**Background**

Club racers of 1:28 radio-controlled cars want a quicker, tougher steering servo than the one fitted to their cars. We are a specialist maker selling upgrades through model dealers, and plan a mini digital servo with metal gears. Dealers expect to change worn gears at the counter.

**Goals**

- Hold 1.5 kg on a 10 mm arm (0.147 N m) at stall on 6 V, drawing at most 6.6 W.
- Turn 60° in 0.04 s unloaded.
- Steer at least 50° each way. Turned by hand without power, the arm must stop before 80°.
- Lost motion at the arm: at most 1.5°.
- Carry 0.035 N m lastingly in 40 °C air, with the case under 75 °C.
- Weigh at most 12 g without the lead.
- Gears changed with a small screwdriver, without pressing or soldering.

**Constraints**

- The car's pocket is 22 x 12.5 mm and 14.5 mm deep below the mounting face. Above that face there is room for 32 mm of length.
- Two M2 screws, 24.6 mm apart and centred on the pocket, hold the servo.
- The output axis stands on the screws' centre line, 4.35 mm from their midpoint. It ends in the 25-tooth, 5 mm servo spline, 3 mm long with an M2 centre thread, 11.25 mm above the mounting face.
- The lead leaves at the output end through a gap 3.5 mm high at the pocket's floor. It ends in a three-contact receiver plug at 2.54 mm pitch.
- Commands are pulses of 1 to 2 ms. A fresh battery gives 7.2 V.
- Use is on dry indoor tracks with dust and carpet fluff.
- Volume is 5,000 a year. Works cost is to be about 40 euros, with at most 40,000 euros for tooling.
- We are a small precision machining shop. We cut no gear teeth under module 0.3 and tap nothing under M1.6.

## Design

**What the steering asks**

The arm's pull is 1.5 x 9.81 = 14.7 N. At 10 mm it makes 0.147 N m. In the worst case it acts at the spline's end while the last gear mesh is at stall. Sixty degrees in 0.04 s is 250 rpm. Heights below are from the case's underside, with the mounting face at 13 mm.

**1. An upright coreless motor.** The motor is 8 mm across and 10 long, gives 1.3 mN m at stall and runs at 44,000 rpm. It draws 1.1 A at 6 V, or 6.6 W. An iron-cored rotor would add inertia, which the gearing multiplies by its ratio squared. Laid across the case, the motor and its shaft take 12.7 mm, more than the whole pocket. Laid lengthwise, it would need a crown gear. It is bought with its brass pinion fitted.

**2. A narrow window for the ratio.** Speed allows at most 44,000 / 250 = 176:1. With 1.24 mN m left after the bridge and 70 % assumed efficiency, torque needs at least 0.147 / (0.00124 x 0.7) = 169:1. Meshes of 11:44, 10:45, 13:42 and 11:33 give 174.5:1.

**3. Four meshes folded onto two axes.** The centre distances are 4.125 mm and three times 5.5 mm. In a row they add up to 20.6 mm before the motor's radius or any wall, so a row can't fit the 22 mm pocket. Gears 1 and 3 therefore share a 1 mm pin, and gear 2 runs on the output gear's own spindle. The widest wheel is 9.24 mm across, in a room 10 mm wide.

**4. Teeth finer than we can cut.** At the pocket's full width, walls of 0.65 mm leave 11.2 mm. The largest wheel of module 0.3 that turns there with any useful clearance has 35 teeth. Four such steps on ten-tooth pinions give 3.5⁴ = 150:1, which is too little. The modules are therefore 0.15, 0.2, 0.2 and 0.25, and each wheel is metal injection moulded in one piece with its pinion or spline. Buying cut pinions and wheels would add a press joint to every gear. This is where the tooling money goes.

The last mesh carries 0.147 / 0.004125 = 36 N. Over a 1.55 mm face, with a form factor of about 0.3, the tooth root sees 36 / (1.55 x 0.25 x 0.3) = 310 MPa. The hardened steels chosen yield at 900 MPa or more, so one stall bends no tooth; fatigue at the notched root must still be worked out. Gears 1 to 3 are 42CrMo4. The output gear is stainless 420, because its spline stands bare outside the case.

**5. Carrying the arm in the case.** A 5 x 8 x 2 ball bearing in the boss takes most of the side load. A bronze bush in the gear deck holds the spindle's 1.19 mm pivot, 6.25 mm below the bearing, centre to centre. The arm's pull puts 14.7 x 10.85 / 6.25 = 26 N on the bearing and 11 N on the bush. If the tooth force acts the same way, the bearing carries about 50 N; if it acts the opposite way, the bush carries up to about 24 N. The bush then sees 24 / (1.2 x 1.8) = 11 MPa at low speed, where phosphor bronze carries 25 MPa or more, so a second ball bearing would be money spent for nothing. The ball bearing takes a pull on the spline, and the bush's flange takes a push.

**6. An angle sensor that carries nothing.** A potentiometer with a solid post would have to serve as the lower bearing. We use a hollow-shaft one under the deck, with a floating rotor. The pivot's flat slides into it, and a sprung leaf takes up the play. Its 220° range covers all the travel.

**7. Stops in the cover.** The controller steers 60° each way. A lug among the output wheel's unused teeth meets the ends of a curved track in the top cover at 70°. They touch at a radius of about 4.6 mm, so at stall the lug bears 0.147 / 0.0046 = 32 N.

**8. Three case pieces, milled from aluminium.** The gears go onto the deck from above; the motor, sensor and board come from below. Hence a middle case between two covers. Moulded or die-cast pieces would need three more tools, and their shaft seats would still need machining. Zinc is also 2.4 times as dense as aluminium, which would bring the case alone near the 12 g limit. Milled 6061-T6 needs no tool and spreads the motor's heat.

The shaft seats of each piece are cut in one clamping with its register, to a position of 0.02 mm. The register has 0.02 mm of play a side.

Four M1.2 screws come from below and roll their own threads in the top cover, since we can't tap that size. They engage over 2.1 mm.

**9. Board, heat and lead under the output.** The 0.8 mm board lies beside the motor, under the sensor. A silicone pad, squeezed from 4 to 3.4 mm, presses it against a ledge in the middle case and leads its heat to the bottom cover. The sensor's legs so carry no load. A temperature switch stands on the board above the pad, which ties it to the case, and cuts the bridge's high side without the firmware. A resistor sets it to 70 °C at first, between the lasting load's 69 °C and the brief's 75 °C.

The lead can't leave through the end face: it needs a 2.8 mm bend radius, and the pocket leaves 1 mm there. It goes down through the floor instead. The underside is stepped up by 2.6 mm at the output end, so the lead runs out beneath it. A soft relief moulded onto the lead takes a pull to the floor. Two thin wires join the motor's rear tags to the board.

**Making, at 5,000 a year**

- Case pieces: milled and black anodised. Most inner corners are R1.6, so a 3 mm cutter can run through them.
- Gears 1 to 3: moulded, bores broached after sintering, hardened, then gauged to +0.016 / -0.006. The wheels are cored to a 0.45 mm web to keep sections even.
- Output gear: moulded, tapped M2 and hardened. Journal, spindle, pivot and flat are then ground in one holding.
- Board: four layers of FR4.
- Pad: die-cut. Relief: TPU, moulded round the lead.
- Bought: motor, sensor, temperature switch, ball bearing, bushes, pin, screws, lead and plug.

**Assembly and service**

1. Press the output bush and one pin bush into the deck, and the other pin bush and the bearing into the top cover.
2. Bond the motor and sensor into the middle case.
3. Solder the lead and motor wires to the board. Hold the board on its ledge and solder the sensor's legs.
4. Stand the pin in its bush, then grease and stack gears 1, 2 and 3.
5. Slide the output spindle through gear 2 and the bush into the sensor, both at mid-travel.
6. Lower the top cover.
7. Stick the pad into the bottom cover, slide the cover up the lead onto the relief, and drive the screws with thread lock.
8. Crimp on the plug, then test centre, travel, speed and current.

For service, four screws free the top cover. The journal slides out of its bearing, and the four steel gears lift out by hand.

**Check against the brief**

- Stall torque: 1.24 mN m x 174.5 x 0.7 = 0.151 N m. To be tested; the margin is 3 % and rests on the assumed efficiency. A winding 10 K warmer gives 4 % less and misses, so we ask the buyer whether the cold value counts; if not, the motor must change.
- Stall power: 1.05 A through the bridge and 0.01 A for the logic make 6 x 1.06 = 6.4 W. To be tested; the margin is 4 % and the motor's winding will vary.
- Speed: 44,000 / 174.5 = 252 rpm once running. To be tested; the margin is 1 %, which about 0.01 mN m of gear drag at the motor uses up. A faster motor is then needed. From rest it is missed: 60° at that speed takes 0.0397 s, which leaves 0.3 ms for starting. Torque bars a much lower ratio, so we ask the buyer whether the 0.04 s may be counted once running.
- Travel: 60° steered (at least 50°), 70° to the stops (under 80°). Met.
- Lost motion: the drawn backlash gives about 0.5° (0.35° in the last mesh), and the running fits an estimated 0.4°. With fits at mid-tolerance we expect about 1.2° of the 1.5° allowed. The loosest fits must still be summed, and narrowed if they exceed it. To be tested.
- Lasting load: 0.035 N m needs about 0.25 A, so the winding gives 0.25² x 5.5 = 0.34 W cold and 0.41 W at 70 °C, and the logic 0.06 W. Over 16 cm² at 10 W/m²K that is about 29 K above the air, or some 69 °C. To be tested in the pocket.
- Mass: nominally 10 g, and nearer 11 g by the piece-by-piece estimate with the plug, against 12 g. To be weighed.
- Pocket: 20 x 11.3 mm and 13 mm deep, 28.4 mm over the ears, within 22 x 12.5, 14.5 and 32 mm. Met.
- Screws, output axis, spline and lead exit: 24.6 mm apart, 4.35 mm off centre, 3 mm long up to 11.25 mm, as given; the lead's top is at 1.2 mm, the gap's at 2 mm. Met.
- Plug, pulses and 7.2 V supply: provided for; to be tested.
- Gear change: met for the four steel gears, missed for the brass pinion, which is pressed onto a bonded motor. We ask the buyer whether dealers may exchange the whole lower half for a worn pinion, which takes only the four screws. The rolled threads in aluminium will also wear with repeated opening; if tests show that they last too few openings, longer screws in deeper holes must follow.
- Dust: to be tested. There is no shaft seal, only a 0.155 mm gap round the journal.
- Cost and tooling: not costed; quotes must be held against the 40 and 40,000 euros before gear tools are ordered. The untooled case, one-piece gears, single ball bearing and ready-fitted motor pinion serve them.

Other weak spots stay open. Without a clutch, a crash loads the teeth directly; we ask the buyer whether a spring in the car's linkage can yield first. Stall is bearable for seconds only and relies on firmware, outside this design, to limit the drive. Should that hang, 6.4 W could make the case hot enough to burn skin, so the temperature switch shuts off the bridge by itself; the steering is then lost until the board cools. Before release the switch must be tested to trip before the case reaches the brief's 75 °C, and not to trip under the lasting load. If it fails either way, its resistor must be changed; if no value suits both, the case needs a heat path into the car. The case thins to about 0.3 mm beside the screw heads and under the gear pin; if trial pieces break there, those seats must shrink. The ball bearing's static rating must be confirmed above 50 N.

The gear tools wait for the buyer's answers on speed and stall torque, and release waits for those on the pinion and the linkage.

design.py (build123d, millimetres) builds the pieces and their assembly, and ends with product, the parts list, where each made piece names the folder of its shop programs. Its other words: bodies: what moves as one, the first standing still; joins: how the copies of a body hold; joints: a tree, each at 0 in the pose drawn; couples: gears, screws, belts and cables; cables: drawn only; order: each copy with the way it comes from, and how far; show: about six seconds of the product at work; stands: false if it is held, hung or bolted down; mounted: what a wall, door or bench holds; part_of: the larger machine; yearly: how many are made in a year; spec: the ratings, loads, sizes and flows of such a product; drives: what moves each axis; tools: tool points with their payload; tolerances: datums, sizes and fits that matter, by piece.

FILE: design.py
"""Mini digital servo: milled aluminium case, coreless motor, four spur meshes, potentiometer and control board."""
import math

from build123d import *


# Case, outside
CASE_L, CASE_W, CASE_H, CORNER_R = 20, 11.3, 21.25, 0.5
STEP_Z, LOW_SEAM, TOP_SEAM, SHOULDER_Z = 2.6, 6, 12.5, 17.55
OUT_X = CASE_L / 2 - CASE_W / 2
BOSS_R, NOSE_R, NOSE_X, WAIST_R = 5.55, 3.35, -1.35, 4
CROWN_R, CROWN_NOSE_R, CROWN_NOSE_X = 5.15, 2.35, -1.5  # the teardrop that the boss's chamfer leaves flat
SHOULDER_FLAT = [(-9.35, 4.9, 0.7), (5.2, 5.9, 3), (9.35, 4.85, 0.6), (10.1, 0.3, 0.5)]  # x, y, radius: inner edge of the tapered chamfers
SPLINE_HOLE = 5.3
EAR_Z, EAR_T, EAR_SPAN, EAR_W, EAR_R, EAR_BLEND, EAR_ROOT_R = 13, 1.25, 28.4, 6.6, 1.3, 1.8, 0.5
EAR_PITCH, EAR_HOLE = 24.6, 2.3  # for two M2 screws
STEP_X = 2.3
SUMP = [(-CASE_L / 2, CASE_W / 2, CORNER_R), (0, CASE_W / 2, 2.5), (STEP_X, 2.9, 2.5)]  # the deep end, with its cut corners
SOLE = [(-9.9, 5.55, 0.5), (-0.3, 5.2, 2.5), (2, 2.4, 2.5)]  # inner edge of its chamfer
SLOT_X, SLOT_L, SLOT_W = 3.7, 3.9, 2.1  # the lead's slot, in the floor of the shallow end beside the step

# Case, inside
WALL, FLOOR, POCKET_R = 0.65, 0.6, 1.6
ROOM_CUT, BASIN_CUT, BASIN_W = 3, 2.9, 9.1  # corners left standing for the screws, and the bottom cover's room
ROOF_Z, CEILING_Z = 16.8, 18.65  # gear room under the shoulder and in the boss
DECK_Z, DECK_R, DECK_UNDER, BAY_Z = 12.9, 1.3, 11.5, 9.5
BASIN_Z = STEP_Z + FLOOR
RIM_Z, RIM_W, RIM_PLAY = 13.4, 0.6, 0.02  # register of the top cover, play a side
LIP_H, LIP_L, LIP_PLAY = 0.5, 12.6, 0.04  # register of the bottom cover, play a side
LEDGE_W = 0.55  # the board's seat, along both sides and the shallow end
POST_D, POST_Z = 3.5, 13.9  # the deck's post for the output's bush
LEAD_IN, EDGE_BREAK = 0.3, 0.1
SLIM_LEAD_IN = LEAD_IN * math.tan(math.radians(30))  # width of a lead-in in a thin wall
FIT, BUSH_TIGHT = 0.01, 0.015  # a ground shaft is so much under its bore, and a bush so much over its seat
SCREW_X, SCREW_Y, SCREW_SEAT = 8.6, 4.25, 3.6
SCREW_D, SCREW_PITCH, SCREW_L, SCREW_HEAD, SCREW_HEAD_H = 1.2, 0.25, 11, 1.8, 0.7
SCREW_CLEAR, SCREW_CBORE = 1.35, 2
SCREW_PILOT, SCREW_PILOT_DEPTH = 1.05, 2.9  # the screws roll their own thread, as the smallest tap is M1.6
SCREWS = [(sx * SCREW_X, sy * SCREW_Y) for sx in (-1, 1) for sy in (-1, 1)]

# Gear train, 174.5 : 1. Each mesh: module, pinion's teeth, wheel's teeth, pinion's shift (the wheel has its negative)
MESHES = [(0.15, 11, 44, 0.4), (0.2, 10, 45, 0.4), (0.2, 13, 42, 0.4), (0.25, 11, 33, 0.4)]
# Each wheel is one metal injection moulding with its pinion or spline, as no hob cuts under module 0.3
PRESSURE_ANGLE, BACKLASH = 20, (0.03, 0.03, 0.025, 0.025)  # of each mesh, taken off the wheel's teeth
CENTRES = [module * (small + large) / 2 for module, small, large, _ in MESHES]
PIN_X = OUT_X - CENTRES[3]
MOTOR_X = PIN_X - CENTRES[0]
PIN_D, PIN_L, PIN_SEAT_DEPTH = 1, 7.8, 1.1  # a needle roller of the smallest sort, in a bush at each end, and captive between their seats' floors
PIN_Z = DECK_Z - PIN_SEAT_DEPTH
SPINDLE_D, PIVOT_D = 1.6, 1.2  # the output gear's spindle carries gear 2, and steps down to its lower pivot
# Flanged bronze bushes: bore, seat, length over all, and the flange's diameter and thickness
PIN_BUSH, OUT_BUSH = (PIN_D, 2, 1.2, 2.4, 0.2), (PIVOT_D, 2.5, 1.8, 3, 0.4)
GEAR_1_Z, PIN_BUSH_Z, THRUST_Z = DECK_Z + PIN_BUSH[4], CEILING_Z - PIN_BUSH[4], POST_Z + OUT_BUSH[4]  # faces of their flanges, which the gears run on
END_PLAY, OUT_PLAY = 0.15, 0.1  # of the free gears, and of the output gear
NEST_DEPTH, NEST_PLAY = 0.2, 0.15  # gear 2 nests over the bush's flange, which centres it until the spindle comes
FACES, WHEEL_GAP, OUT_GAP = {1: 0.6, 2: 0.75, 3: 1}, 0.4, 0.5  # the gaps between the wheels take their end play and tilt
WEB_T, TOOTH_RIM, HUB_LAND = 0.45, 0.5, 0.35  # the wheels are cored down to a web
GEAR_2_Z = THRUST_Z - NEST_DEPTH
GEAR_3_Z = GEAR_2_Z + FACES[2] + WHEEL_GAP
OUT_Z = GEAR_3_Z + FACES[3] + OUT_GAP
COMPOUNDS = {1: (PIN_D, GEAR_3_Z - GEAR_1_Z), 2: (SPINDLE_D, OUT_Z - END_PLAY - GEAR_2_Z), 3: (PIN_D, PIN_BUSH_Z - END_PLAY - GEAR_3_Z)}  # bore and height
BORE_BAND = (-0.006, 0.016)  # under and over: these bores are broached after sintering, and every one is gauged after hardening
MOTOR_PINION_Z, MOTOR_PINION_L = 12.9, 1.2
# Contact ratios are 1.44 or more; they stay over 1 until centres, fits and wheels together open the first mesh by 0.07, or another by 0.09.

# Output gear, from the underside of its wheel. The spline is the 25-tooth, 5 mm servo spline with an M2 centre thread.
# It runs in the cover's ball bearing and the deck's bush. The bearing takes a pull on the spline, and the bush's flange takes a push.
OUT_FACE, OUT_SHOULDER_D, JOURNAL_TOP = 1.55, 5.7, 4.2  # the journal slides into the bearing, so the cover lifts off
OUT_H = CASE_H + 3 - OUT_Z
SPLINE_D, SPLINE_TEETH, SPLINE_MODULE, SPLINE_ANGLE, SPLINE_CHAMFER = 4.95, 25, 0.19, 30, 0.5
ARM_THREAD, ARM_PITCH, ARM_SINK = 2, 0.4, 2.5
ARM_DRILL, ARM_TAP_DEPTH, ARM_DRILL_DEPTH = 1.6, 3.8, 4.5
SPINDLE_ROOT, PIVOT_END_Z, PIVOT_CHAMFER = 0.15, 9.8, 0.2
FLAT_L, FLAT_DEPTH = 1.7, 0.25  # the flat on the pivot's end slides into the sensor's rotor and turns it
FLAT_X, FLAT_BAND = PIVOT_D / 2 - FLAT_DEPTH, 0.005  # it is ground with the pivot, so that the rotor's leaf always bears on it
CORING_D, CORING_HUB_D, CORING_DEPTH = 6.2, 3.2, 0.9
LUG_ANGLE, LUG_REACH, STOP_ANGLE, TRAVEL = 5, 4.78, 70, 60  # the stop lug stands among the unused teeth
GEAR_ROOM_R, PINION_ROOM_R, TRACK_R, TRACK_END_R = 4.4, 2.1, 4.9, 0.8
BEARING_BORE, BEARING_D, BEARING_W, BEARING_RELIEF_D, BEARING_RELIEF = 5, 8, 2, 7, 0.1  # MR85 ball bearing
BEARING_SEAT, JOURNAL_D = BEARING_D - 0.01, BEARING_BORE - FIT  # N7, and a sliding fit

# Motor, sensor, board and lead
MOTOR_D, MOTOR_L, MOTOR_SEAT, MOTOR_NOSE_D, MOTOR_NOSE_L, MOTOR_SHAFT, MOTOR_SHAFT_OUT = 8, 10, 8.1, 3, 1.2, 0.8, 2.7
KNURL_D, KNURL_RIDGES = 0.85, 12  # raised on the motor's shaft, under the pinion
PILOT_PLAY = 0.02  # of the motor's nose and the sensor's collar in their reamed holes
TAG_X, TAG_Y, TAG_H = 1.6, 2.4, 0.4  # the motor's solder tags
POT_W, POT_H, POT_R, POT_SEAT, POT_COLLAR_L = 7.5, 2, 1.7, 7.6, 0.8
ROTOR_D, ROTOR_T, ROTOR_HUB_D, ROTOR_FLOAT = 5.2, 1, 2.6, 0.15  # the sensor's rotor floats in its body, so it bears nothing
LEAF_T, LEAF_L, LEAF_BITE = 0.2, 1.5, 0.02  # its sprung leaf lies on the pivot's flat without play
LEG_Y, LEG_PITCH, LEG_END, LEG_HOLE = -3.3, 1.5, 6, 0.7
BOARD_T, BOARD_X0, BOARD_PLAY, BOARD_R, BOARD_LIFT = 0.8, -1.1, 0.15, 0.5, 0.1
BOARD_Z = LOW_SEAM + LIP_H + BOARD_LIFT  # the pad holds it against its ledge, and the bottom cover's lips stand just under it
LEDGE_Z = BOARD_Z + BOARD_T
LEAD_X, LEAD_PITCH, MOTOR_WIRE_X, MOTOR_WIRE_Y, WIRE_HOLE = 3.6, 1.3, -0.25, 2.9, 0.6  # solder holes
PAD_X, PAD_L, PAD_W, PAD_T = 7.25, 3, 4.5, 4  # squeezed by 15 per cent, it leads the board's heat to the case
SWITCH_X = 7  # the temperature switch stands on the board, over the pad
CORE_D, LEAD_Z = 0.9, 0.75
BEND_R = 3.1 * CORE_D
RELIEF_RIM, RELIEF_T, RELIEF_NECK_L, RELIEF_TIGHT = 0.8, 1.4, 0.8, 0.04  # flange and neck of the strain relief
MOTOR_WIRE_D = 0.4
PLUG_X = 38
PLUG_L, PLUG_W, PLUG_H, PLUG_PITCH = 14, 7.9, 2.8, 2.54  # JR servo plug

DRILL_POINT = math.tan(math.radians(90 - 118 / 2)) / 2  # height of a drill's point, in diameters
BASE = (Align.CENTER, Align.CENTER, Align.MIN)


def level(z):
    return Plane.XY.offset(z)


def polar(r, degrees):
    return r * math.cos(math.radians(degrees)), r * math.sin(math.radians(degrees))


def both_sides(half):
    return [(x, -y, r) for x, y, r in half] + half[::-1]


def symmetric(half):
    """An outline from its corners (x, y, radius) on the +y side, left to right."""
    corners = both_sides(half)
    with BuildSketch() as outline:
        with BuildLine():
            FilletPolyline([c[:2] for c in corners], radius=[c[2] for c in corners], close=True)
        make_face()
    return outline.sketch


def case_outline():
    return symmetric([(-CASE_L / 2, CASE_W / 2, CORNER_R), (CASE_L / 2, CASE_W / 2, CORNER_R)])


def octagon(width, cut, inset=0.0):
    """A room between the end walls, with its corners cut off at 45 degrees."""
    x, y, r = CASE_L / 2 - WALL - inset, width / 2 - inset, POCKET_R - inset
    cut -= inset * (2 - math.sqrt(2))
    return [(-x, y - cut, r), (cut - x, y, r), (x - cut, y, r), (x, y - cut, r)]


def room_outline(inset=0.0):
    return symmetric(octagon(CASE_W - 2 * WALL, ROOM_CUT, inset))


def deck_outline():
    return symmetric([(x, y, DECK_R) for x, y, _ in octagon(CASE_W - 2 * WALL, ROOM_CUT, RIM_PLAY + RIM_W)])


def bay_outline():
    """The room over the board. Its sides and its shallow end stand in, and make the board's ledge."""
    x, y, cut = CASE_L / 2 - WALL, CASE_W / 2 - WALL, ROOM_CUT - LEDGE_W
    return symmetric([(*corner, POCKET_R) for corner in ((-x, y - ROOM_CUT), (cut - x, y - LEDGE_W), (x - cut, y - LEDGE_W), (x - LEDGE_W, y - cut))])


def basin_outline():
    return symmetric(octagon(BASIN_W, BASIN_CUT))


def well_outline():
    """The room in the deep end."""
    return symmetric(octagon(BASIN_W, BASIN_CUT)[:2] + [(-0.3, BASIN_W / 2, POCKET_R), (STEP_X - WALL, 2.3, POCKET_R)])


def lip_outline():
    with BuildSketch() as outline:
        add(room_outline(LIP_PLAY))
        Rectangle(LIP_L, CASE_W, mode=Mode.INTERSECT)
    return outline.sketch


def ear_outline():
    """Both ears, blended into the end faces."""
    root, tip, side = CASE_L / 2, EAR_SPAN / 2, EAR_W / 2
    half = [(root, CASE_W / 2, CORNER_R), (root, side, EAR_BLEND), (tip, side, EAR_R)]
    return symmetric([(-x, y, r) for x, y, r in half[::-1]] + half)


def boss_outline():
    """Two circles, joined by a hollow blend on each side."""
    apart, far, near = OUT_X - NOSE_X, BOSS_R + WAIST_R, NOSE_R + WAIST_R
    along = (near**2 - far**2 + apart**2) / (2 * apart)
    blend, nose, out = Vector(NOSE_X + along, math.sqrt(near**2 - along**2)), Vector(NOSE_X, 0), Vector(OUT_X, 0)
    a, b = nose + (blend - nose) * (NOSE_R / near), out + (blend - out) * (BOSS_R / far)
    with BuildSketch() as outline:
        with BuildLine():
            ThreePointArc((a.X, -a.Y), (NOSE_X - NOSE_R, 0), a)
            RadiusArc(a, b, -WAIST_R)
            ThreePointArc(b, (OUT_X + BOSS_R, 0), (b.X, -b.Y))
            RadiusArc((b.X, -b.Y), (a.X, -a.Y), -WAIST_R)
        make_face()
    return outline.sketch


def crown_outline():
    lean = math.asin((CROWN_R - CROWN_NOSE_R) / (OUT_X - CROWN_NOSE_X))
    a, b = [Vector(x - r * math.sin(lean), r * math.cos(lean)) for x, r in ((CROWN_NOSE_X, CROWN_NOSE_R), (OUT_X, CROWN_R))]
    with BuildSketch() as outline:
        with BuildLine():
            ThreePointArc((a.X, -a.Y), (CROWN_NOSE_X - CROWN_NOSE_R, 0), a)
            Line(a, b)
            ThreePointArc(b, (OUT_X + CROWN_R, 0), (b.X, -b.Y))
            Line((b.X, -b.Y), (a.X, -a.Y))
        make_face()
    return outline.sketch


def track_outline(x=OUT_X, half_angle=STOP_ANGLE + LUG_ANGLE):
    """The curved track of the stop lug. The lug is a short length of it, so its flanks bear fully on the track's ends."""
    with BuildSketch() as outline:
        with BuildLine(mode=Mode.PRIVATE) as path:
            CenterArc((x, 0), TRACK_R - TRACK_END_R, -half_angle, 2 * half_angle)
        SlotArc(path.edge(), 2 * TRACK_END_R)
    return outline.sketch


def slot_outline(more=0.0, x=SLOT_X):
    """The lead's slot, grown by more all round."""
    with BuildSketch() as outline:
        with Locations((x, 0)):
            SlotOverall(SLOT_L + 2 * more, SLOT_W + 2 * more, rotation=90)
    return outline.sketch


def board_corners(inset=0.0):
    """The board fills the shallow end of its room."""
    corners = [(x, y, BOARD_R) for x, y, _ in octagon(CASE_W - 2 * WALL, ROOM_CUT, BOARD_PLAY + inset)[2:]]
    return [(BOARD_X0 + inset, corners[0][1], BOARD_R)] + corners


def pad_corners():
    return [(PAD_X + side * PAD_L / 2, PAD_W / 2, BOARD_R) for side in (-1, 1)]


def tip_diameter(module, teeth, shift):
    return module * (teeth + 2 + 2 * shift)


def root_diameter(module, teeth, shift):
    return module * (teeth - 2.5 + 2 * shift)


def toothed(module, teeth, shift, thinner=0.0, tip_d=None, angle=PRESSURE_ANGLE):
    """Involute teeth, 2.25 modules deep, with round roots and a tooth on +x. Each flank is the arc through three of its points."""
    alpha, pitch_r = math.radians(angle), module * teeth / 2
    base_r, root_r = pitch_r * math.cos(alpha), root_diameter(module, teeth, shift) / 2
    foot_r, tip_r = max(base_r, root_r + module / 4), (tip_d or tip_diameter(module, teeth, shift)) / 2
    thickness = module * (math.pi / 2 + 2 * shift * math.tan(alpha)) - thinner

    def half_tooth(r):
        roll = math.acos(min(base_r / r, 1))
        return math.degrees(thickness / (2 * pitch_r) + math.tan(alpha) - alpha - math.tan(roll) + roll)

    pitch, radii = 360 / teeth, (foot_r, (foot_r + tip_r) / 2, tip_r)
    rising, falling = [polar(r, -half_tooth(r)) for r in radii], [polar(r, half_tooth(r)) for r in radii[::-1]]
    with BuildLine(mode=Mode.PRIVATE) as tooth:
        ThreePointArc(*rising)
        RadiusArc(rising[-1], falling[0], -tip_r)
        ThreePointArc(*falling)
        ThreePointArc(falling[-1], polar(root_r, pitch / 2), polar(foot_r, pitch - half_tooth(foot_r)))
    return Face(Wire([edge.rotate(Axis.Z, k * pitch) for k in range(teeth) for edge in tooth.edges()]))


def pinion_teeth(mesh):
    module, teeth, _, shift = MESHES[mesh]
    return module, teeth, shift


def wheel_teeth(mesh):
    module, _, teeth, shift = MESHES[mesh]
    return module, teeth, -shift


def drilled(d, depth):
    """A blind hole along +z, with the drill's point."""
    with BuildPart(mode=Mode.PRIVATE) as hole:
        with BuildSketch(Plane.XZ):
            Polygon((0, 0), (d / 2, 0), (d / 2, depth), (0, depth + DRILL_POINT * d), align=None)
        revolve(axis=Axis.Z)
    return hole.part


def tapped(d, depth, drill, drill_depth):
    """A blind thread along +z."""
    with BuildPart(mode=Mode.PRIVATE) as hole:
        add(drilled(drill, drill_depth))
        Cylinder(d / 2, depth, align=BASE)
    return hole.part


def mouth(d, width=LEAD_IN, depth=LEAD_IN):
    """The lead-in of a hole along +z."""
    with BuildPart(mode=Mode.PRIVATE) as cone:
        Cone(d / 2 + width, d / 2, depth, align=BASE)
    return cone.part


def from_above(x, z):
    return Location((x, 0, z), (180, 0, 0))


def make_top_cover():
    with BuildPart() as boss:
        extrude(level(SHOULDER_Z) * boss_outline(), CASE_H - SHOULDER_Z, dir=(0, 0, 1))
        extrude(level(CASE_H) * crown_outline(), CASE_H - SHOULDER_Z, dir=(0, 0, -1), taper=-45, mode=Mode.INTERSECT)
    with BuildPart() as ears:
        ear_top, root = EAR_Z + EAR_T, CASE_L / 2
        with BuildSketch(Plane.XZ):
            with BuildLine():
                Polyline((root + EAR_ROOT_R, ear_top), (EAR_SPAN, ear_top), (EAR_SPAN, EAR_Z), (0, EAR_Z), (0, ear_top + EAR_ROOT_R), (root, ear_top + EAR_ROOT_R))
                RadiusArc((root, ear_top + EAR_ROOT_R), (root + EAR_ROOT_R, ear_top), -EAR_ROOT_R)
            make_face()
            mirror(about=Plane.YZ)
        extrude(amount=CASE_W, both=True)
        extrude(ear_outline(), SHOULDER_Z, dir=(0, 0, 1), mode=Mode.INTERSECT)
        with GridLocations(EAR_PITCH, 0, 2, 1):
            Cylinder(EAR_HOLE / 2, SHOULDER_Z, align=BASE, mode=Mode.SUBTRACT)
    with BuildPart() as cover:
        extrude(level(TOP_SEAM) * case_outline(), SHOULDER_Z - TOP_SEAM, dir=(0, 0, 1))
        extrude(level(SHOULDER_Z) * symmetric(SHOULDER_FLAT), SHOULDER_Z - TOP_SEAM, dir=(0, 0, -1), taper=-45, mode=Mode.INTERSECT)
        add([boss.part, ears.part])
        # gear rooms and the stop lug's track
        extrude(level(TOP_SEAM) * room_outline(), ROOF_Z - TOP_SEAM, dir=(0, 0, 1), mode=Mode.SUBTRACT)
        for x, r in ((OUT_X, GEAR_ROOM_R), (PIN_X, PINION_ROOM_R)):
            with Locations((x, 0, ROOF_Z)):
                Cylinder(r, CEILING_Z - ROOF_Z, align=BASE, mode=Mode.SUBTRACT)
        extrude(level(ROOF_Z) * track_outline(), CEILING_Z - ROOF_Z, dir=(0, 0, 1), mode=Mode.SUBTRACT)
        # bearing seat, relieved over the inner ring
        with Locations((OUT_X, 0, CEILING_Z)):
            add(mouth(BEARING_SEAT), mode=Mode.SUBTRACT)
            Cylinder(BEARING_SEAT / 2, BEARING_W, align=BASE, mode=Mode.SUBTRACT)
            Cylinder(BEARING_RELIEF_D / 2, BEARING_W + BEARING_RELIEF, align=BASE, mode=Mode.SUBTRACT)
            Cylinder(SPLINE_HOLE / 2, CASE_H, align=BASE, mode=Mode.SUBTRACT)
        # seat of the gear pin's bush, which has the lead-in
        with Locations((PIN_X, 0, CEILING_Z)):
            Cylinder(PIN_BUSH[1] / 2, PIN_SEAT_DEPTH, align=BASE, mode=Mode.SUBTRACT)
        with Locations([(x, y, TOP_SEAM) for x, y in SCREWS]):
            add(drilled(SCREW_PILOT, SCREW_PILOT_DEPTH), mode=Mode.SUBTRACT)
    return cover.part


def pot_seat_outline():
    return symmetric([(OUT_X + side * POT_SEAT / 2, POT_SEAT / 2, POCKET_R) for side in (-1, 1)])


def make_middle_case():
    with BuildPart() as case:
        extrude(level(LOW_SEAM) * case_outline(), TOP_SEAM - LOW_SEAM, dir=(0, 0, 1))
        # gear deck, inside the rim that locates the top cover
        extrude(level(TOP_SEAM) * room_outline(RIM_PLAY), RIM_Z - TOP_SEAM, dir=(0, 0, 1))
        chamfer(case.edges().group_by(Axis.Z)[-1], LEAD_IN)
        extrude(level(DECK_Z) * deck_outline(), RIM_Z - DECK_Z, dir=(0, 0, 1), mode=Mode.SUBTRACT)
        with Locations((OUT_X, 0, DECK_Z)):
            Cylinder(POST_D / 2, POST_Z - DECK_Z, align=BASE)
        # the board's room up to its ledge, the bay over it, the sensor's pocket and the motor's bore
        extrude(level(LOW_SEAM) * room_outline(), LEDGE_Z - LOW_SEAM, dir=(0, 0, 1), mode=Mode.SUBTRACT)
        joint_face = case.faces().sort_by(Axis.Z)[0]
        chamfer(joint_face.inner_wires()[0].edges(), SLIM_LEAD_IN, LEAD_IN, reference=joint_face)
        extrude(level(LEDGE_Z) * bay_outline(), BAY_Z - LEDGE_Z, dir=(0, 0, 1), mode=Mode.SUBTRACT)
        extrude(level(BAY_Z) * pot_seat_outline(), DECK_UNDER - BAY_Z, dir=(0, 0, 1), mode=Mode.SUBTRACT)
        with Locations((MOTOR_X, 0, BAY_Z)):
            Cylinder(MOTOR_SEAT / 2, DECK_UNDER - BAY_Z, align=BASE, mode=Mode.SUBTRACT)
        # the three shaft centres
        for x, d in ((MOTOR_X, MOTOR_NOSE_D), (OUT_X, OUT_BUSH[1])):
            with Locations((x, 0, DECK_UNDER)):
                Cylinder(d / 2, POST_Z - DECK_UNDER, align=BASE, mode=Mode.SUBTRACT)
                add(mouth(d), mode=Mode.SUBTRACT)
        with Locations((PIN_X, 0, PIN_Z)):
            Cylinder(PIN_BUSH[1] / 2, PIN_SEAT_DEPTH, align=BASE, mode=Mode.SUBTRACT)
        with Locations(SCREWS):
            Cylinder(SCREW_CLEAR / 2, TOP_SEAM, align=BASE, mode=Mode.SUBTRACT)
    return case.part


def make_bottom_cover():
    with BuildPart() as cover:
        extrude(symmetric(SUMP), STEP_Z, dir=(0, 0, 1))
        extrude(symmetric(SOLE), STEP_Z, dir=(0, 0, 1), taper=-45, mode=Mode.INTERSECT)
        extrude(level(STEP_Z) * case_outline(), LOW_SEAM - STEP_Z, dir=(0, 0, 1))
        extrude(level(LOW_SEAM) * lip_outline(), LIP_H, dir=(0, 0, 1))
        extrude(level(BASIN_Z) * basin_outline(), LOW_SEAM, dir=(0, 0, 1), mode=Mode.SUBTRACT)
        extrude(level(FLOOR) * well_outline(), STEP_Z, dir=(0, 0, 1), mode=Mode.SUBTRACT)
        extrude(level(STEP_Z) * slot_outline(), FLOOR, dir=(0, 0, 1), mode=Mode.SUBTRACT)
        extrude(level(BASIN_Z) * slot_outline(LEAD_IN), LEAD_IN, dir=(0, 0, -1), taper=45, mode=Mode.SUBTRACT)
        with Locations(SCREWS):
            Cylinder(SCREW_CLEAR / 2, LOW_SEAM, align=BASE, mode=Mode.SUBTRACT)
            Cylinder(SCREW_CBORE / 2, SCREW_SEAT, align=BASE, mode=Mode.SUBTRACT)
    return cover.part


def output_coring():
    """The groove in the wheel's underside, which keeps its walls even."""
    with BuildPart(mode=Mode.PRIVATE) as coring:
        with BuildSketch():
            Circle(CORING_D / 2)
            Circle(CORING_HUB_D / 2, mode=Mode.SUBTRACT)
        extrude(amount=CORING_DEPTH, taper=10)
    return coring.part


def spindle_profile():
    """Radius and height, from the pivot's end up to the wheel."""
    pivot, spindle, end, shoulder = (PIVOT_D - FIT) / 2, (SPINDLE_D - FIT) / 2, PIVOT_END_Z - OUT_Z, THRUST_Z - OUT_Z
    return [(pivot - PIVOT_CHAMFER, end), (pivot, end + LEAD_IN), (pivot, shoulder), (spindle, shoulder), (spindle, -SPINDLE_ROOT), (spindle + SPINDLE_ROOT, 0)]


def output_spindle(profile, stock=0.0):
    """Gear 2's journal, the thrust shoulder, and the lower pivot with its flat. The moulding has stock on the flat."""
    (_, end), (_, top) = profile[0], profile[-1]
    with BuildPart(mode=Mode.PRIVATE) as spindle:
        with BuildSketch(Plane.XZ):
            Polygon((0, end), *profile, (0, top), align=None)
        revolve(axis=Axis.Z)
        with Locations((FLAT_X + stock + PIVOT_D / 2, 0, end)):
            Box(PIVOT_D, SPINDLE_D, FLAT_L, align=BASE, mode=Mode.SUBTRACT)
    return spindle.part


def output_body(journal_d=JOURNAL_D):
    """The output gear from its wheel up: teeth, stop lug, shoulder, journal and spline."""
    with BuildPart() as body:
        spline = toothed(SPLINE_MODULE, SPLINE_TEETH, 0, tip_d=SPLINE_D, angle=SPLINE_ANGLE)
        extrude(level(JOURNAL_TOP) * spline, OUT_H - JOURNAL_TOP, dir=(0, 0, 1))
        Cone(SPLINE_D / 2 - SPLINE_CHAMFER + OUT_H, SPLINE_D / 2 - SPLINE_CHAMFER, OUT_H, align=BASE, mode=Mode.INTERSECT)
        Cylinder(journal_d / 2, JOURNAL_TOP, align=BASE)
        Cylinder(OUT_SHOULDER_D / 2, CEILING_Z - OUT_PLAY - OUT_Z, align=BASE)
        extrude(toothed(*wheel_teeth(3), BACKLASH[3]), OUT_FACE, dir=(0, 0, 1))
        with BuildSketch():
            add(track_outline(0, LUG_ANGLE))
            Circle(LUG_REACH, mode=Mode.INTERSECT)
        extrude(amount=OUT_FACE)
    return body.part


def make_output_gear():
    with BuildPart() as gear:
        add(output_body())
        add(output_spindle(spindle_profile()))
        add(output_coring(), mode=Mode.SUBTRACT)
        with Locations(from_above(0, OUT_H)):
            add(tapped(ARM_THREAD, ARM_TAP_DEPTH, ARM_DRILL, ARM_DRILL_DEPTH), mode=Mode.SUBTRACT)
            Cone(ARM_SINK / 2, 0, ARM_SINK / 2, align=BASE, mode=Mode.SUBTRACT)
    return gear.part


def gear_core(n, stock=0.0):
    """The bore, and what lies under it: the lead-in for the pin, or gear 2's nest. The moulding has stock in the bore."""
    bore, height = COMPOUNDS[n]
    with BuildPart(mode=Mode.PRIVATE) as core:
        if n == 2:
            Cylinder(bore / 2 - stock, height - LEAD_IN, align=BASE)
            Cylinder((OUT_BUSH[3] + NEST_PLAY) / 2, NEST_DEPTH, align=BASE)
        else:
            Cylinder(bore / 2 - stock, height, align=BASE)
            add(mouth(bore, SLIM_LEAD_IN))
    return core.part


def compound_gear(n, stock=0.0):
    """A wheel with its pinion on top, which runs free on its shaft."""
    (bore, height), face = COMPOUNDS[n], FACES[n]
    wheel, pinion = wheel_teeth(n - 1), pinion_teeth(n)
    with BuildPart() as gear:
        extrude(toothed(*wheel, BACKLASH[n - 1]), face, dir=(0, 0, 1))
        with BuildSketch(level(face)):
            Circle(root_diameter(*wheel) / 2 - TOOTH_RIM)
            Circle(tip_diameter(*pinion) / 2 + HUB_LAND, mode=Mode.SUBTRACT)
        extrude(amount=WEB_T - face, taper=20, mode=Mode.SUBTRACT)
        extrude(level(face) * toothed(*pinion), height - face, dir=(0, 0, 1))
        add(gear_core(n, stock), mode=Mode.SUBTRACT)
        if n == 2:  # its spindle comes from above
            with Locations(from_above(0, height)):
                add(mouth(bore, SLIM_LEAD_IN), mode=Mode.SUBTRACT)
    return gear.part


def make_gear_1():
    return compound_gear(1)


def make_gear_2():
    return compound_gear(2)


def make_gear_3():
    return compound_gear(3)


def make_motor_pinion():
    with BuildPart() as pinion:
        with BuildSketch():
            add(toothed(*pinion_teeth(0)))
            Circle(MOTOR_SHAFT / 2, mode=Mode.SUBTRACT)
        extrude(amount=MOTOR_PINION_L)
    return pinion.part


LEG_HOLES = [(OUT_X + k * LEG_PITCH, LEG_Y) for k in (-1, 0, 1)]
LEAD_HOLES = [(LEAD_X, k * LEAD_PITCH) for k in (-1, 0, 1)]
MOTOR_HOLES = [(MOTOR_WIRE_X, k * MOTOR_WIRE_Y) for k in (-1, 1)]


def make_control_board():
    with BuildPart() as board:
        extrude(symmetric(board_corners()), BOARD_T, dir=(0, 0, 1))
        with Locations(LEG_HOLES):
            Hole(LEG_HOLE / 2)
        with Locations(LEAD_HOLES + MOTOR_HOLES):
            Hole(WIRE_HOLE / 2)
    return board.part


def make_temperature_switch():
    """SOT-23-6, from the underside of its feet."""
    with BuildPart() as switch:
        with Locations((0, 0, 0.1)):
            Box(1.6, 2.9, 1.35, align=BASE)
        with GridLocations(0, 0.95, 1, 3):
            Box(2.8, 0.4, 0.15, align=BASE)
    return switch.part


def make_thermal_pad():
    with BuildPart() as pad:
        extrude(symmetric(pad_corners()), PAD_T, dir=(0, 0, 1))
    return pad.part


def lead_end():
    """The lead where its strain relief is moulded on: straight down from the board, and then bent toward the shallow end."""
    bend_x, bend_z = LEAD_X - SLOT_X + BEND_R, LEAD_Z + BEND_R - BASIN_Z
    section = level(bend_z) * slot_outline((CORE_D - SLOT_W) / 2, LEAD_X - SLOT_X)
    with BuildPart(mode=Mode.PRIVATE) as lead:
        extrude(section, BOARD_Z - LEAD_Z - BEND_R, dir=(0, 0, 1))
        revolve(section, Axis((bend_x, 0, bend_z), (0, -1, 0)), 90)
    return lead.part


def make_strain_relief():
    """Moulded onto the lead. Its flange takes a pull to the cover's floor, and its neck lines the slot."""
    with BuildPart() as relief:
        extrude(slot_outline(RELIEF_TIGHT / 2, 0), RELIEF_NECK_L, dir=(0, 0, -1))
        chamfer(relief.edges().group_by(Axis.Z)[0], EDGE_BREAK)
        extrude(slot_outline(RELIEF_RIM, 0), RELIEF_T, dir=(0, 0, 1))
        fillet(relief.edges().group_by(Axis.Z)[-1], LEAD_IN)
        add(lead_end(), mode=Mode.SUBTRACT)
    return relief.part


def make_motor_can():
    with BuildPart() as can:
        with Locations((0, 0, -MOTOR_L)):
            Cylinder(MOTOR_D / 2, MOTOR_L, align=BASE)
        fillet(can.edges().filter_by(GeomType.CIRCLE), 0.4)
        Cylinder((MOTOR_NOSE_D - PILOT_PLAY) / 2, MOTOR_NOSE_L, align=BASE)
        chamfer(can.edges().sort_by(Axis.Z)[-1], EDGE_BREAK)
        with Locations([(TAG_X, side * TAG_Y, -MOTOR_L - TAG_H) for side in (-1, 1)]):
            Box(1, 0.7, TAG_H, align=BASE)
        # room for the cup winding round the fixed magnet, and for the shaft
        with BuildSketch(Plane.XZ):
            Polygon((0, MOTOR_NOSE_L), (0, -9.6), (0.43, -9.6), (0.43, -8.7), (3.6, -8.7), (3.6, -0.9), (2.8, -0.9), (2.8, -7.7), (0.43, -7.7), (0.43, MOTOR_NOSE_L), align=None)
        revolve(axis=Axis.Z, mode=Mode.SUBTRACT)
    return can.part


def make_motor_rotor():
    """Knurled shaft, commutator disc and ironless cup winding."""
    r = MOTOR_SHAFT / 2
    with BuildPart() as rotor:
        with BuildSketch(Plane.XZ):
            Polygon((0, MOTOR_SHAFT_OUT), (0, -9.55), (r, -9.55), (r, -8.5), (3.45, -8.5), (3.45, -1.2), (2.95, -1.2), (2.95, -7.9), (r, -7.9), (r, MOTOR_SHAFT_OUT), align=None)
        revolve(axis=Axis.Z)
        chamfer(rotor.edges().sort_by(Axis.Z)[-1], 0.1)
        with Locations((0, 0, MOTOR_PINION_Z - DECK_UNDER)):
            Cylinder(KNURL_D / 2, MOTOR_PINION_L, align=BASE, mode=Mode.SUBTRACT)
        with BuildSketch(level(MOTOR_PINION_Z - DECK_UNDER)):
            RegularPolygon(KNURL_D / 2, KNURL_RIDGES // 2)
            RegularPolygon(KNURL_D / 2, KNURL_RIDGES // 2, rotation=360 / KNURL_RIDGES)
        extrude(amount=MOTOR_PINION_L)
    return rotor.part


def make_potentiometer_body():
    with BuildPart() as body:
        with BuildSketch():
            RectangleRounded(POT_W, POT_W, POT_R)
        extrude(amount=-POT_H)
        chamfer(body.edges().group_by(Axis.Z)[-1], LEAD_IN)
        Cylinder((OUT_BUSH[1] - PILOT_PLAY) / 2, POT_COLLAR_L, align=BASE)
        chamfer(body.edges().sort_by(Axis.Z)[-1], EDGE_BREAK)
        with Locations([(x - OUT_X, y, LEG_END - DECK_UNDER) for x, y in LEG_HOLES]):
            Box(0.5, 0.25, DECK_UNDER - POT_H - LEG_END, align=BASE)
        with Locations((0, 0, -POT_H / 2)):
            Cylinder(ROTOR_D / 2 + ROTOR_FLOAT, ROTOR_T + 2 * ROTOR_FLOAT, mode=Mode.SUBTRACT)
            Cylinder(PIVOT_D / 2 + ROTOR_FLOAT, POT_H, align=BASE, mode=Mode.SUBTRACT)
        with Locations((0, 0, -POT_H)):
            Cylinder(ROTOR_HUB_D / 2 + ROTOR_FLOAT, POT_H / 2, align=BASE, mode=Mode.SUBTRACT)
    return body.part


def make_potentiometer_rotor():
    """Wiper disc and hollow hub. A slit leaves the flat of its hole as a sprung leaf."""
    flat, top = FLAT_X - LEAF_BITE, (ROTOR_T - POT_H) / 2
    with BuildPart() as rotor:
        with Locations(from_above(0, top)):
            Cylinder(ROTOR_D / 2, ROTOR_T, align=BASE)
            Cylinder(ROTOR_HUB_D / 2, POT_H + top, align=BASE)
        with BuildSketch():
            Circle(PIVOT_D / 2)
            with Locations((flat, 0)):
                Rectangle(PIVOT_D, PIVOT_D, align=(Align.MIN, Align.CENTER), mode=Mode.SUBTRACT)
            with Locations((flat + 1.5 * LEAF_T, 0)):
                Rectangle(LEAF_T, LEAF_L)
        extrude(amount=-POT_H, mode=Mode.SUBTRACT)
        with Locations(from_above(0, top)):
            Cone(PIVOT_D / 2 + EDGE_BREAK, flat, LEAD_IN, align=BASE, mode=Mode.SUBTRACT)
    return rotor.part


def ring(bore, outside, width, edge=0.0):
    with BuildPart() as part:
        with BuildSketch():
            Circle(outside / 2)
            Circle(bore / 2, mode=Mode.SUBTRACT)
        extrude(amount=width)
        if edge:
            chamfer(part.edges().filter_by(GeomType.CIRCLE), edge)
    return part.part


def make_bearing_inner_ring():
    return ring(BEARING_BORE, 5.9, BEARING_W, 0.08)


def make_bearing_outer_ring():
    """With the balls and their cage."""
    return ring(6, BEARING_D, BEARING_W, 0.08)


def flanged_bush(bore, seat, length, flange_d, flange_t, funnel=0.0):
    """From the face of its flange along +z, with a tapered nose."""
    r = (seat + BUSH_TIGHT) / 2
    with BuildPart() as bush:
        with BuildSketch(Plane.XZ):
            Polygon((0, 0), (flange_d / 2, 0), (flange_d / 2, flange_t), (r, flange_t), (r, length - LEAD_IN), (r - EDGE_BREAK, length), (0, length), align=None)
        revolve(axis=Axis.Z)
        Hole(bore / 2)
        if funnel:
            add(mouth(bore, funnel), mode=Mode.SUBTRACT)
    return bush.part


def make_pin_bush():
    return flanged_bush(*PIN_BUSH, funnel=SLIM_LEAD_IN)


def make_output_bush():
    return flanged_bush(*OUT_BUSH)


def make_gear_pin():
    with BuildPart() as pin:
        Cylinder((PIN_D - FIT) / 2, PIN_L, align=BASE)
        chamfer(pin.edges().filter_by(GeomType.CIRCLE), PIN_D / 10)
    return pin.part


def make_case_screw():
    with BuildPart() as screw:
        Cylinder(SCREW_HEAD / 2, SCREW_HEAD_H, align=BASE)
        fillet(screw.edges().sort_by(Axis.Z)[-1], 0.25)
        with Locations((0, 0, SCREW_HEAD_H)):
            Box(2 * SCREW_HEAD, 0.3, SCREW_HEAD_H, mode=Mode.SUBTRACT)
        with Locations((0, 0, -SCREW_L)):
            Cylinder(SCREW_D / 2, SCREW_L, align=BASE)
        chamfer(screw.edges().sort_by(Axis.Z)[0], 0.6 * SCREW_PITCH)
    return screw.part


def make_plug_housing():
    with BuildPart() as plug:
        with BuildSketch(Plane.YZ) as section:
            Rectangle(PLUG_W, PLUG_H)
            chamfer(section.vertices().group_by(Axis.Y)[-1], 0.6)  # the two bevels are its key
        extrude(amount=PLUG_L)
        for size, length in ((1.6, PLUG_L - 1), (1, PLUG_L)):
            with BuildSketch(Plane.YZ):
                with GridLocations(PLUG_PITCH, 0, 3, 1):
                    Rectangle(size, size)
            extrude(amount=length, mode=Mode.SUBTRACT)
        with Locations((8, 0, PLUG_H / 2)):
            with GridLocations(0, PLUG_PITCH, 1, 3):
                Box(3, 1.2, PLUG_H / 2, mode=Mode.SUBTRACT)  # latch windows
    return plug.part


def make_plug_contact():
    with BuildPart() as contact:
        with BuildSketch(Plane.YZ.offset(1)):
            Rectangle(1.6, 1.6)
            Circle(CORE_D / 2, mode=Mode.SUBTRACT)
        extrude(amount=PLUG_L - 2)
    return contact.part


def meshing(turn, teeth, mate_teeth, toward):
    """How far a gear is turned so that it meshes with one that stands at turn; toward is the way to it."""
    return (toward + 180 + 180 / mate_teeth + (toward - turn) * teeth / mate_teeth) % (360 / mate_teeth)

TURN_3 = meshing(0, MESHES[3][2], MESHES[3][1], 180)
TURN_2 = meshing(TURN_3, MESHES[2][2], MESHES[2][1], 0)
TURN_1 = meshing(TURN_2, MESHES[1][2], MESHES[1][1], 180)
TURN_MOTOR = meshing(TURN_1, MESHES[0][2], MESHES[0][1], 180)

if __name__ == "__main__":
    screw, pin_bush, contact = make_case_screw(), make_pin_bush(), make_plug_contact()
    assembly = Compound(children=[
        Location() * make_middle_case(),  # Middle case-1
        Location() * make_top_cover(),  # Top cover-1
        Location() * make_bottom_cover(),  # Bottom cover-1
        *[Location((x, y, SCREW_SEAT), (180, 0, 0)) * screw for x, y in SCREWS],  # Case screw, thread lock
        Location((MOTOR_X, 0, DECK_UNDER)) * make_motor_can(),  # Motor can-1
        Location((MOTOR_X, 0, DECK_UNDER)) * make_motor_rotor(),  # Motor rotor-1
        Location((MOTOR_X, 0, MOTOR_PINION_Z), TURN_MOTOR) * make_motor_pinion(),  # Motor pinion-1
        Location((PIN_X, 0, PIN_Z)) * make_gear_pin(),  # Gear pin-1
        Location((PIN_X, 0, PIN_BUSH_Z)) * pin_bush,  # Pin bush-1
        Location((PIN_X, 0, GEAR_1_Z), (180, 0, 0)) * pin_bush,  # Pin bush-2
        Location((OUT_X, 0, THRUST_Z), (180, 0, 0)) * make_output_bush(),  # Output bush-1
        Location((PIN_X, 0, GEAR_1_Z), TURN_1) * make_gear_1(),  # Gear 1-1
        Location((OUT_X, 0, GEAR_2_Z), TURN_2) * make_gear_2(),  # Gear 2-1
        Location((PIN_X, 0, GEAR_3_Z), TURN_3) * make_gear_3(),  # Gear 3-1
        Location((OUT_X, 0, OUT_Z)) * make_output_gear(),  # Output gear-1
        Location((OUT_X, 0, CEILING_Z)) * make_bearing_inner_ring(),  # Bearing inner ring-1
        Location((OUT_X, 0, CEILING_Z)) * make_bearing_outer_ring(),  # Bearing outer ring-1
        Location((OUT_X, 0, DECK_UNDER)) * make_potentiometer_body(),  # Potentiometer body-1
        Location((OUT_X, 0, DECK_UNDER)) * make_potentiometer_rotor(),  # Potentiometer rotor-1
        Location((0, 0, BOARD_Z)) * make_control_board(),  # Control board-1
        Location((SWITCH_X, 0, LEDGE_Z)) * make_temperature_switch(),  # Temperature switch-1
        Location((0, 0, BASIN_Z)) * make_thermal_pad(),  # Thermal pad-1
        Location((SLOT_X, 0, BASIN_Z)) * make_strain_relief(),  # Strain relief-1
        Location((PLUG_X, 0, PLUG_H / 2)) * make_plug_housing(),  # Plug housing-1
        *[Location((PLUG_X, k * PLUG_PITCH, PLUG_H / 2)) * contact for k in (-1, 0, 1)],  # Plug contact
    ])

UP, DOWN, ALONG = [0, 0, 1], [0, 0, -1], [1, 0, 0]
MOTOR = "coreless DC motor 8 x 10, 6 V, 44000 rpm, 1.3 mN m and 1.1 A at stall, with suppression capacitor and fitted brass pinion, module 0.15, 11 teeth"
POT = "hollow-shaft servo potentiometer 7.5 mm, 5k linear, 220 deg, floating rotor with sprung D hole 1.2"
BEARING = "ball bearing MR85 5 x 8 x 2"
PLUG = "JR servo plug, 3 contacts at 2.54, 3 A, crimped to a flat 3-core lead AWG 28"
CASE = {"material": "aluminium 6061-T6", "finish": "black anodised aluminium"}
GEAR = {"material": "alloy steel 42CrMo4", "finish": "steel"}
BRONZE = {"material": "phosphor bronze", "finish": "bronze"}
CASE_SCREWS = [f"Case screw, thread lock-{k}" for k in range(1, 5)]
CONTACTS = [f"Plug contact-{k}" for k in range(1, 4)]


def hinge(name, x, **more):
    return {"name": name, "type": "hinge", "on": "case", "moves": name, "at": [x, 0, DECK_Z], "axis": UP, **more}


def mesh(n, follows, drive, pinion, wheel):
    return {"follows": follows, "drive": drive, "ratio": -MESHES[n][2] / MESHES[n][1], "between": [pinion, wheel]}


def bush_name(bore, seat, length, flange_d, flange_t):
    return f"miniature flanged bronze bush {bore} x {seat} x {length}, flange {flange_d} x {flange_t}, bore H7 when pressed in"


def lead_core(k, finish):
    """From its hole in the board down, out through the strain relief and under the shallow end to the plug."""
    bow = BEND_R * (1 - math.sqrt(0.5))
    return {"d": CORE_D, "finish": finish, "through": [
        ["case", [LEAD_X, k * LEAD_PITCH, BOARD_Z], DOWN],
        ["case", [LEAD_X, k * CORE_D, LEAD_Z + BEND_R], DOWN],
        ["case", [LEAD_X + bow, k * CORE_D, LEAD_Z + bow], [1, 0, -1]],
        ["case", [LEAD_X + BEND_R, k * CORE_D, LEAD_Z], ALONG],
        ["case", [PLUG_X - 10, k * CORE_D, LEAD_Z], ALONG],
        ["case", [PLUG_X + 1, k * PLUG_PITCH, PLUG_H / 2], ALONG]]}


def motor_wire(k, finish):
    tag_z, bend_r = DECK_UNDER - MOTOR_L - TAG_H / 2 - 0.05, 4 * MOTOR_WIRE_D
    return {"d": MOTOR_WIRE_D, "finish": finish, "through": [
        ["case", [MOTOR_X + TAG_X + 0.5, k * TAG_Y, tag_z], ALONG],
        ["case", [MOTOR_WIRE_X - bend_r, k * (TAG_Y + 0.1), tag_z], ALONG],
        ["case", [MOTOR_WIRE_X, k * MOTOR_WIRE_Y, tag_z + bend_r], UP],
        ["case", [MOTOR_WIRE_X, k * MOTOR_WIRE_Y, BOARD_Z], UP]]}


def shaft_seat(x, z, d, size="H7"):
    """The seats of one piece are cut in one clamping, with its register."""
    return {"at": [x, 0, z], "d": d, "size": size, "position": 0.02}


def register(inset):
    """A point on each of the register's four walls."""
    x, y, z = CASE_L / 2 - WALL - inset, CASE_W / 2 - WALL - inset, (TOP_SEAM + RIM_Z - LEAD_IN) / 2
    return [[0, -y, z], [x, 0, z], [0, y, z], [-x, 0, z]]


def case_tolerances(inset, *features):
    walls = register(inset)
    return {"general": "ISO 2768-fH", "datums": [[0, (WALL - CASE_W) / 2, TOP_SEAM], *walls[:2]], "features": [*features, *({"at": at, "place": 0.02} for at in walls[2:])]}


product = {
    "name": "Mini digital metal gear servo",
    "yearly": 5000,
    "pieces": {
        "Top cover": {"folder": "top_cover", **CASE},
        "Middle case": {"folder": "middle_case", **CASE},
        "Bottom cover": {"folder": "bottom_cover", **CASE},
        "Output gear": {"folder": "output_gear", "material": "stainless steel 420", "finish": "stainless steel"},
        "Gear 1": {"folder": "gear_1", **GEAR},
        "Gear 2": {"folder": "gear_2", **GEAR},
        "Gear 3": {"folder": "gear_3", **GEAR},
        "Control board": {"folder": "control_board", "material": "FR4", "finish": "green"},
        "Strain relief": {"folder": "strain_relief", "material": "TPU", "finish": "black rubber"},
        "Thermal pad": {"folder": "thermal_pad", "material": "silicone", "finish": "grey rubber"},  # a soft, ceramic-filled grade, 3 W/m K
        "Motor can": {"bought": MOTOR, "material": "steel, nickel plated", "finish": "nickel", "grams": 2},
        "Motor rotor": {"bought": MOTOR, "material": "copper", "finish": "copper", "grams": 0.3},
        "Motor pinion": {"bought": MOTOR, "material": "brass C360", "finish": "brass", "grams": 0.02},
        "Potentiometer body": {"bought": POT, "material": "PBT-GF30", "finish": "green plastic", "grams": 0.15},
        "Potentiometer rotor": {"bought": POT, "material": "acetal (POM)", "finish": "white plastic", "grams": 0.04},
        "Temperature switch": {"bought": "temperature switch SOT-23-6, 3.3 V, trip point set by a resistor, push-pull output high when hot", "material": "FR4", "finish": "black plastic", "grams": 0.015},  # filled epoxy, like the board
        "Bearing inner ring": {"bought": BEARING, "material": "bearing steel 100Cr6", "finish": "steel", "grams": 0.1},
        "Bearing outer ring": {"bought": BEARING, "material": "bearing steel 100Cr6", "finish": "steel", "grams": 0.16},
        "Gear pin": {"bought": f"hardened needle roller {PIN_D} x {PIN_L}, DIN 5402-3, grade G2, sort -8/-10 um", "material": "bearing steel 100Cr6", "finish": "steel", "grams": 0.05},
        "Pin bush": {"bought": bush_name(*PIN_BUSH), **BRONZE, "grams": 0.025},
        "Output bush": {"bought": bush_name(*OUT_BUSH), **BRONZE, "grams": 0.065},
        "Case screw, thread lock": {"bought": "miniature thread-rolling screw M1.2 x 11, head 1.8, slotted, stainless", "material": "stainless steel 304", "finish": "stainless steel", "grams": 0.09,
                                    "threads": [{"male": True, "d": SCREW_D, "pitch": -SCREW_PITCH, "from": [0, 0, 0], "to": [0, 0, -SCREW_L]}]},
        "Plug housing": {"bought": PLUG, "material": "PA6", "finish": "black plastic", "grams": 0.2},
        "Plug contact": {"bought": PLUG, "material": "phosphor bronze", "finish": "gold", "grams": 0.04},
    },
    "bodies": {
        "case": ["Middle case-1"],
        "output": ["Output gear-1", "Bearing inner ring-1", "Potentiometer rotor-1"],  # the inner ring turns with the journal by friction alone
        "gear 3": ["Gear 3-1"],
        "gear 2": ["Gear 2-1"],
        "gear 1": ["Gear 1-1"],
        "motor": ["Motor rotor-1", "Motor pinion-1"],
    },
    "joins": [
        ["Motor pinion-1", "Motor rotor-1", "press"],
        ["Pin bush-2", "Middle case-1", "press"],
        ["Output bush-1", "Middle case-1", "press"],
        ["Pin bush-1", "Top cover-1", "press"],
        ["Bearing outer ring-1", "Top cover-1", "press"],
        ["Motor can-1", "Middle case-1", "glue"],
        ["Potentiometer body-1", "Middle case-1", "glue"],
        ["Control board-1", "Potentiometer body-1", "solder"],
        ["Temperature switch-1", "Control board-1", "solder"],
        ["Thermal pad-1", "Bottom cover-1", "glue"],  # it holds by its own tack
        ["Strain relief-1", "Bottom cover-1", "press"],
    ],
    # The controller keeps the output within TRAVEL; without power it can be turned on to the lug's stops at STOP_ANGLE.
    "joints": [hinge("output", OUT_X, range=[-TRAVEL, TRAVEL]), hinge("gear 3", PIN_X), hinge("gear 2", OUT_X), hinge("gear 1", PIN_X), hinge("motor", MOTOR_X)],
    "couples": [
        mesh(3, "gear 3", "output", "Gear 3-1", "Output gear-1"),
        mesh(2, "gear 2", "gear 3", "Gear 2-1", "Gear 3-1"),
        mesh(1, "gear 1", "gear 2", "Gear 1-1", "Gear 2-1"),
        mesh(0, "motor", "gear 1", "Motor pinion-1", "Gear 1-1"),
    ],
    # Stall: 1.05 A through the bridge give 1.24 mN m, x 174.5 x 0.7 = 0.15 N m, for seconds only. Lasting: 0.035 N m at 0.25 A keeps the case under 65 C.
    # Speed without load, once running: 44000 rpm / 174.5 = 60 degrees in 0.04 s.
    "drives": [{"joint": "output", "by": ["Motor can-1", "Motor rotor-1"], "rated": 0.035, "peak": 0.147, "speed": 1500, "brake": False}],
    "tools": [{"on": "Output gear-1", "at": [OUT_X, 0, OUT_Z + OUT_H], "payload_kg": 1.5}],
    # Supply: 4.8 to 6 V (a freshly charged pack gives 7.2), 1.1 A at stall, from the car's receiver through the plug and the red and black cores
    # to J1 of the board. D2 clamps the motor's braking surges under 10 V.
    # Logic: 3.3 V, 10 mA, from the supply through the regulator U2, for the controller U1, the temperature switch U3, the low-side gates and the potentiometer.
    # Command: pulses of 1 to 2 ms and 2.5 to 5 V through the white core, J1 and R1 to U1's capture input.
    # Motor: 6 V, 1.1 A, from the bridge Q1 to Q4 (12 V, 1.7 A) through J2, J3 and the two motor wires. Q5 and Q6 shift the high-side gates' level.
    # Heat: Q5 and Q6 reach ground only through U3's output. It goes high at 70 C, which shuts off the bridge's high side whatever U1 does.
    # Potentiometer: its three legs are soldered into the board as RV1; the wiper goes to U1's converter.
    # There is no brake and no stop button: the receiver's switch takes the supply away.
    # U1's firmware closes the position loop and limits the drive in a stall; it is no part of this design
    "cables": [lead_core(-1, "black plastic"), lead_core(0, "#d8221c plastic"), lead_core(1, "white plastic"), motor_wire(-1, "blue plastic"), motor_wire(1, "red plastic")],
    # The lead, with its strain relief, and the motor's wires are soldered to the board before it goes in. The board is held on its ledge while
    # the sensor's legs are soldered. The bottom cover slides up the lead onto the relief's neck, and the plug is crimped on last.
    # Gears, pin and bushes are greased as they go on. The output gear slides into the sensor with both at mid-travel, and lifts out again.
    "order": [
        {"put": ["Middle case-1"]},
        {"put": ["Output bush-1", "Pin bush-2"], "from": UP, "travel": 4},
        {"put": ["Motor can-1", "Motor rotor-1", "Motor pinion-1"], "from": DOWN, "travel": 12},
        {"put": ["Potentiometer body-1", "Potentiometer rotor-1"], "from": DOWN, "travel": 8},
        {"group": "board", "steps": [{"put": ["Control board-1"]}, {"put": ["Temperature switch-1"], "from": UP, "travel": 5}]},
        {"put": ["@board"], "from": DOWN, "travel": 8},
        {"put": ["Gear pin-1"], "from": UP, "travel": 4},
        *[{"put": [f"Gear {n}-1"], "from": UP, "travel": 8} for n in COMPOUNDS],
        {"put": ["Output gear-1"], "from": UP, "travel": 11},
        {"group": "top", "steps": [{"put": ["Top cover-1"]}, {"put": ["Pin bush-1"], "from": DOWN, "travel": 10},
                                   {"put": ["Bearing outer ring-1", "Bearing inner ring-1"], "from": DOWN, "travel": 10}]},
        {"put": ["@top"], "from": UP, "travel": 13},
        {"group": "bottom", "steps": [{"put": ["Bottom cover-1"]}, {"put": ["Strain relief-1"], "from": UP, "travel": 5},
                                      {"put": ["Thermal pad-1"], "from": UP, "travel": 5}]},
        {"put": ["@bottom"], "from": DOWN, "travel": 8},
        {"put": CASE_SCREWS, "from": DOWN, "travel": 16},
        {"put": ["Plug housing-1", *CONTACTS], "from": ALONG, "travel": 5},
    ],
    "show": [{"move": {"output": TRAVEL}, "seconds": 1.2}, {"move": {"output": -TRAVEL}, "seconds": 2}, {"move": {"output": 25}, "seconds": 1},
             {"move": {"output": -25}, "seconds": 0.9}, {"move": {"output": 0}, "seconds": 0.9}],
    "tolerances": {
        "Top cover": case_tolerances(0, shaft_seat(OUT_X, CEILING_Z + BEARING_W / 2, BEARING_SEAT, [-0.009, 0.006]), shaft_seat(PIN_X, CEILING_Z + PIN_SEAT_DEPTH / 2, PIN_BUSH[1]),
                                     {"at": [OUT_X, (BEARING_SEAT + BEARING_RELIEF_D) / 4, CEILING_Z + BEARING_W], "place": 0.02}),
        "Middle case": case_tolerances(RIM_PLAY, shaft_seat(OUT_X, DECK_Z, OUT_BUSH[1]), shaft_seat(PIN_X, (PIN_Z + DECK_Z) / 2, PIN_BUSH[1]),
                                       shaft_seat(MOTOR_X, (DECK_UNDER + DECK_Z) / 2, MOTOR_NOSE_D), {"at": [OUT_X, (POST_D + OUT_BUSH[1]) / 4, POST_Z], "place": 0.02}),
        "Output gear": {"datums": [[-JOURNAL_D / 2, 0, CEILING_Z + BEARING_W / 2 - OUT_Z], [(FIT - PIVOT_D) / 2, 0, DECK_Z - OUT_Z]],
                        "features": [{"at": [FLAT_X, 0, PIVOT_END_Z - OUT_Z + FLAT_L / 2], "place": FLAT_BAND}]},
        **{f"Gear {n}": {"features": [{"at": [0, 0, height / 2], "d": bore, "size": list(BORE_BAND)}]} for n, (bore, height) in COMPOUNDS.items()},
    },
    "stands": False,
    "mounted": ["Top cover-1"],
    "part_of": "radio-controlled model car",
    "spec": {"grams": 10, "size": [None, CASE_W, OUT_Z + OUT_H], "volts": 6, "watts": 6.6, "loads": [{"joint": "output", "newton_metres": 0.147}]},
}
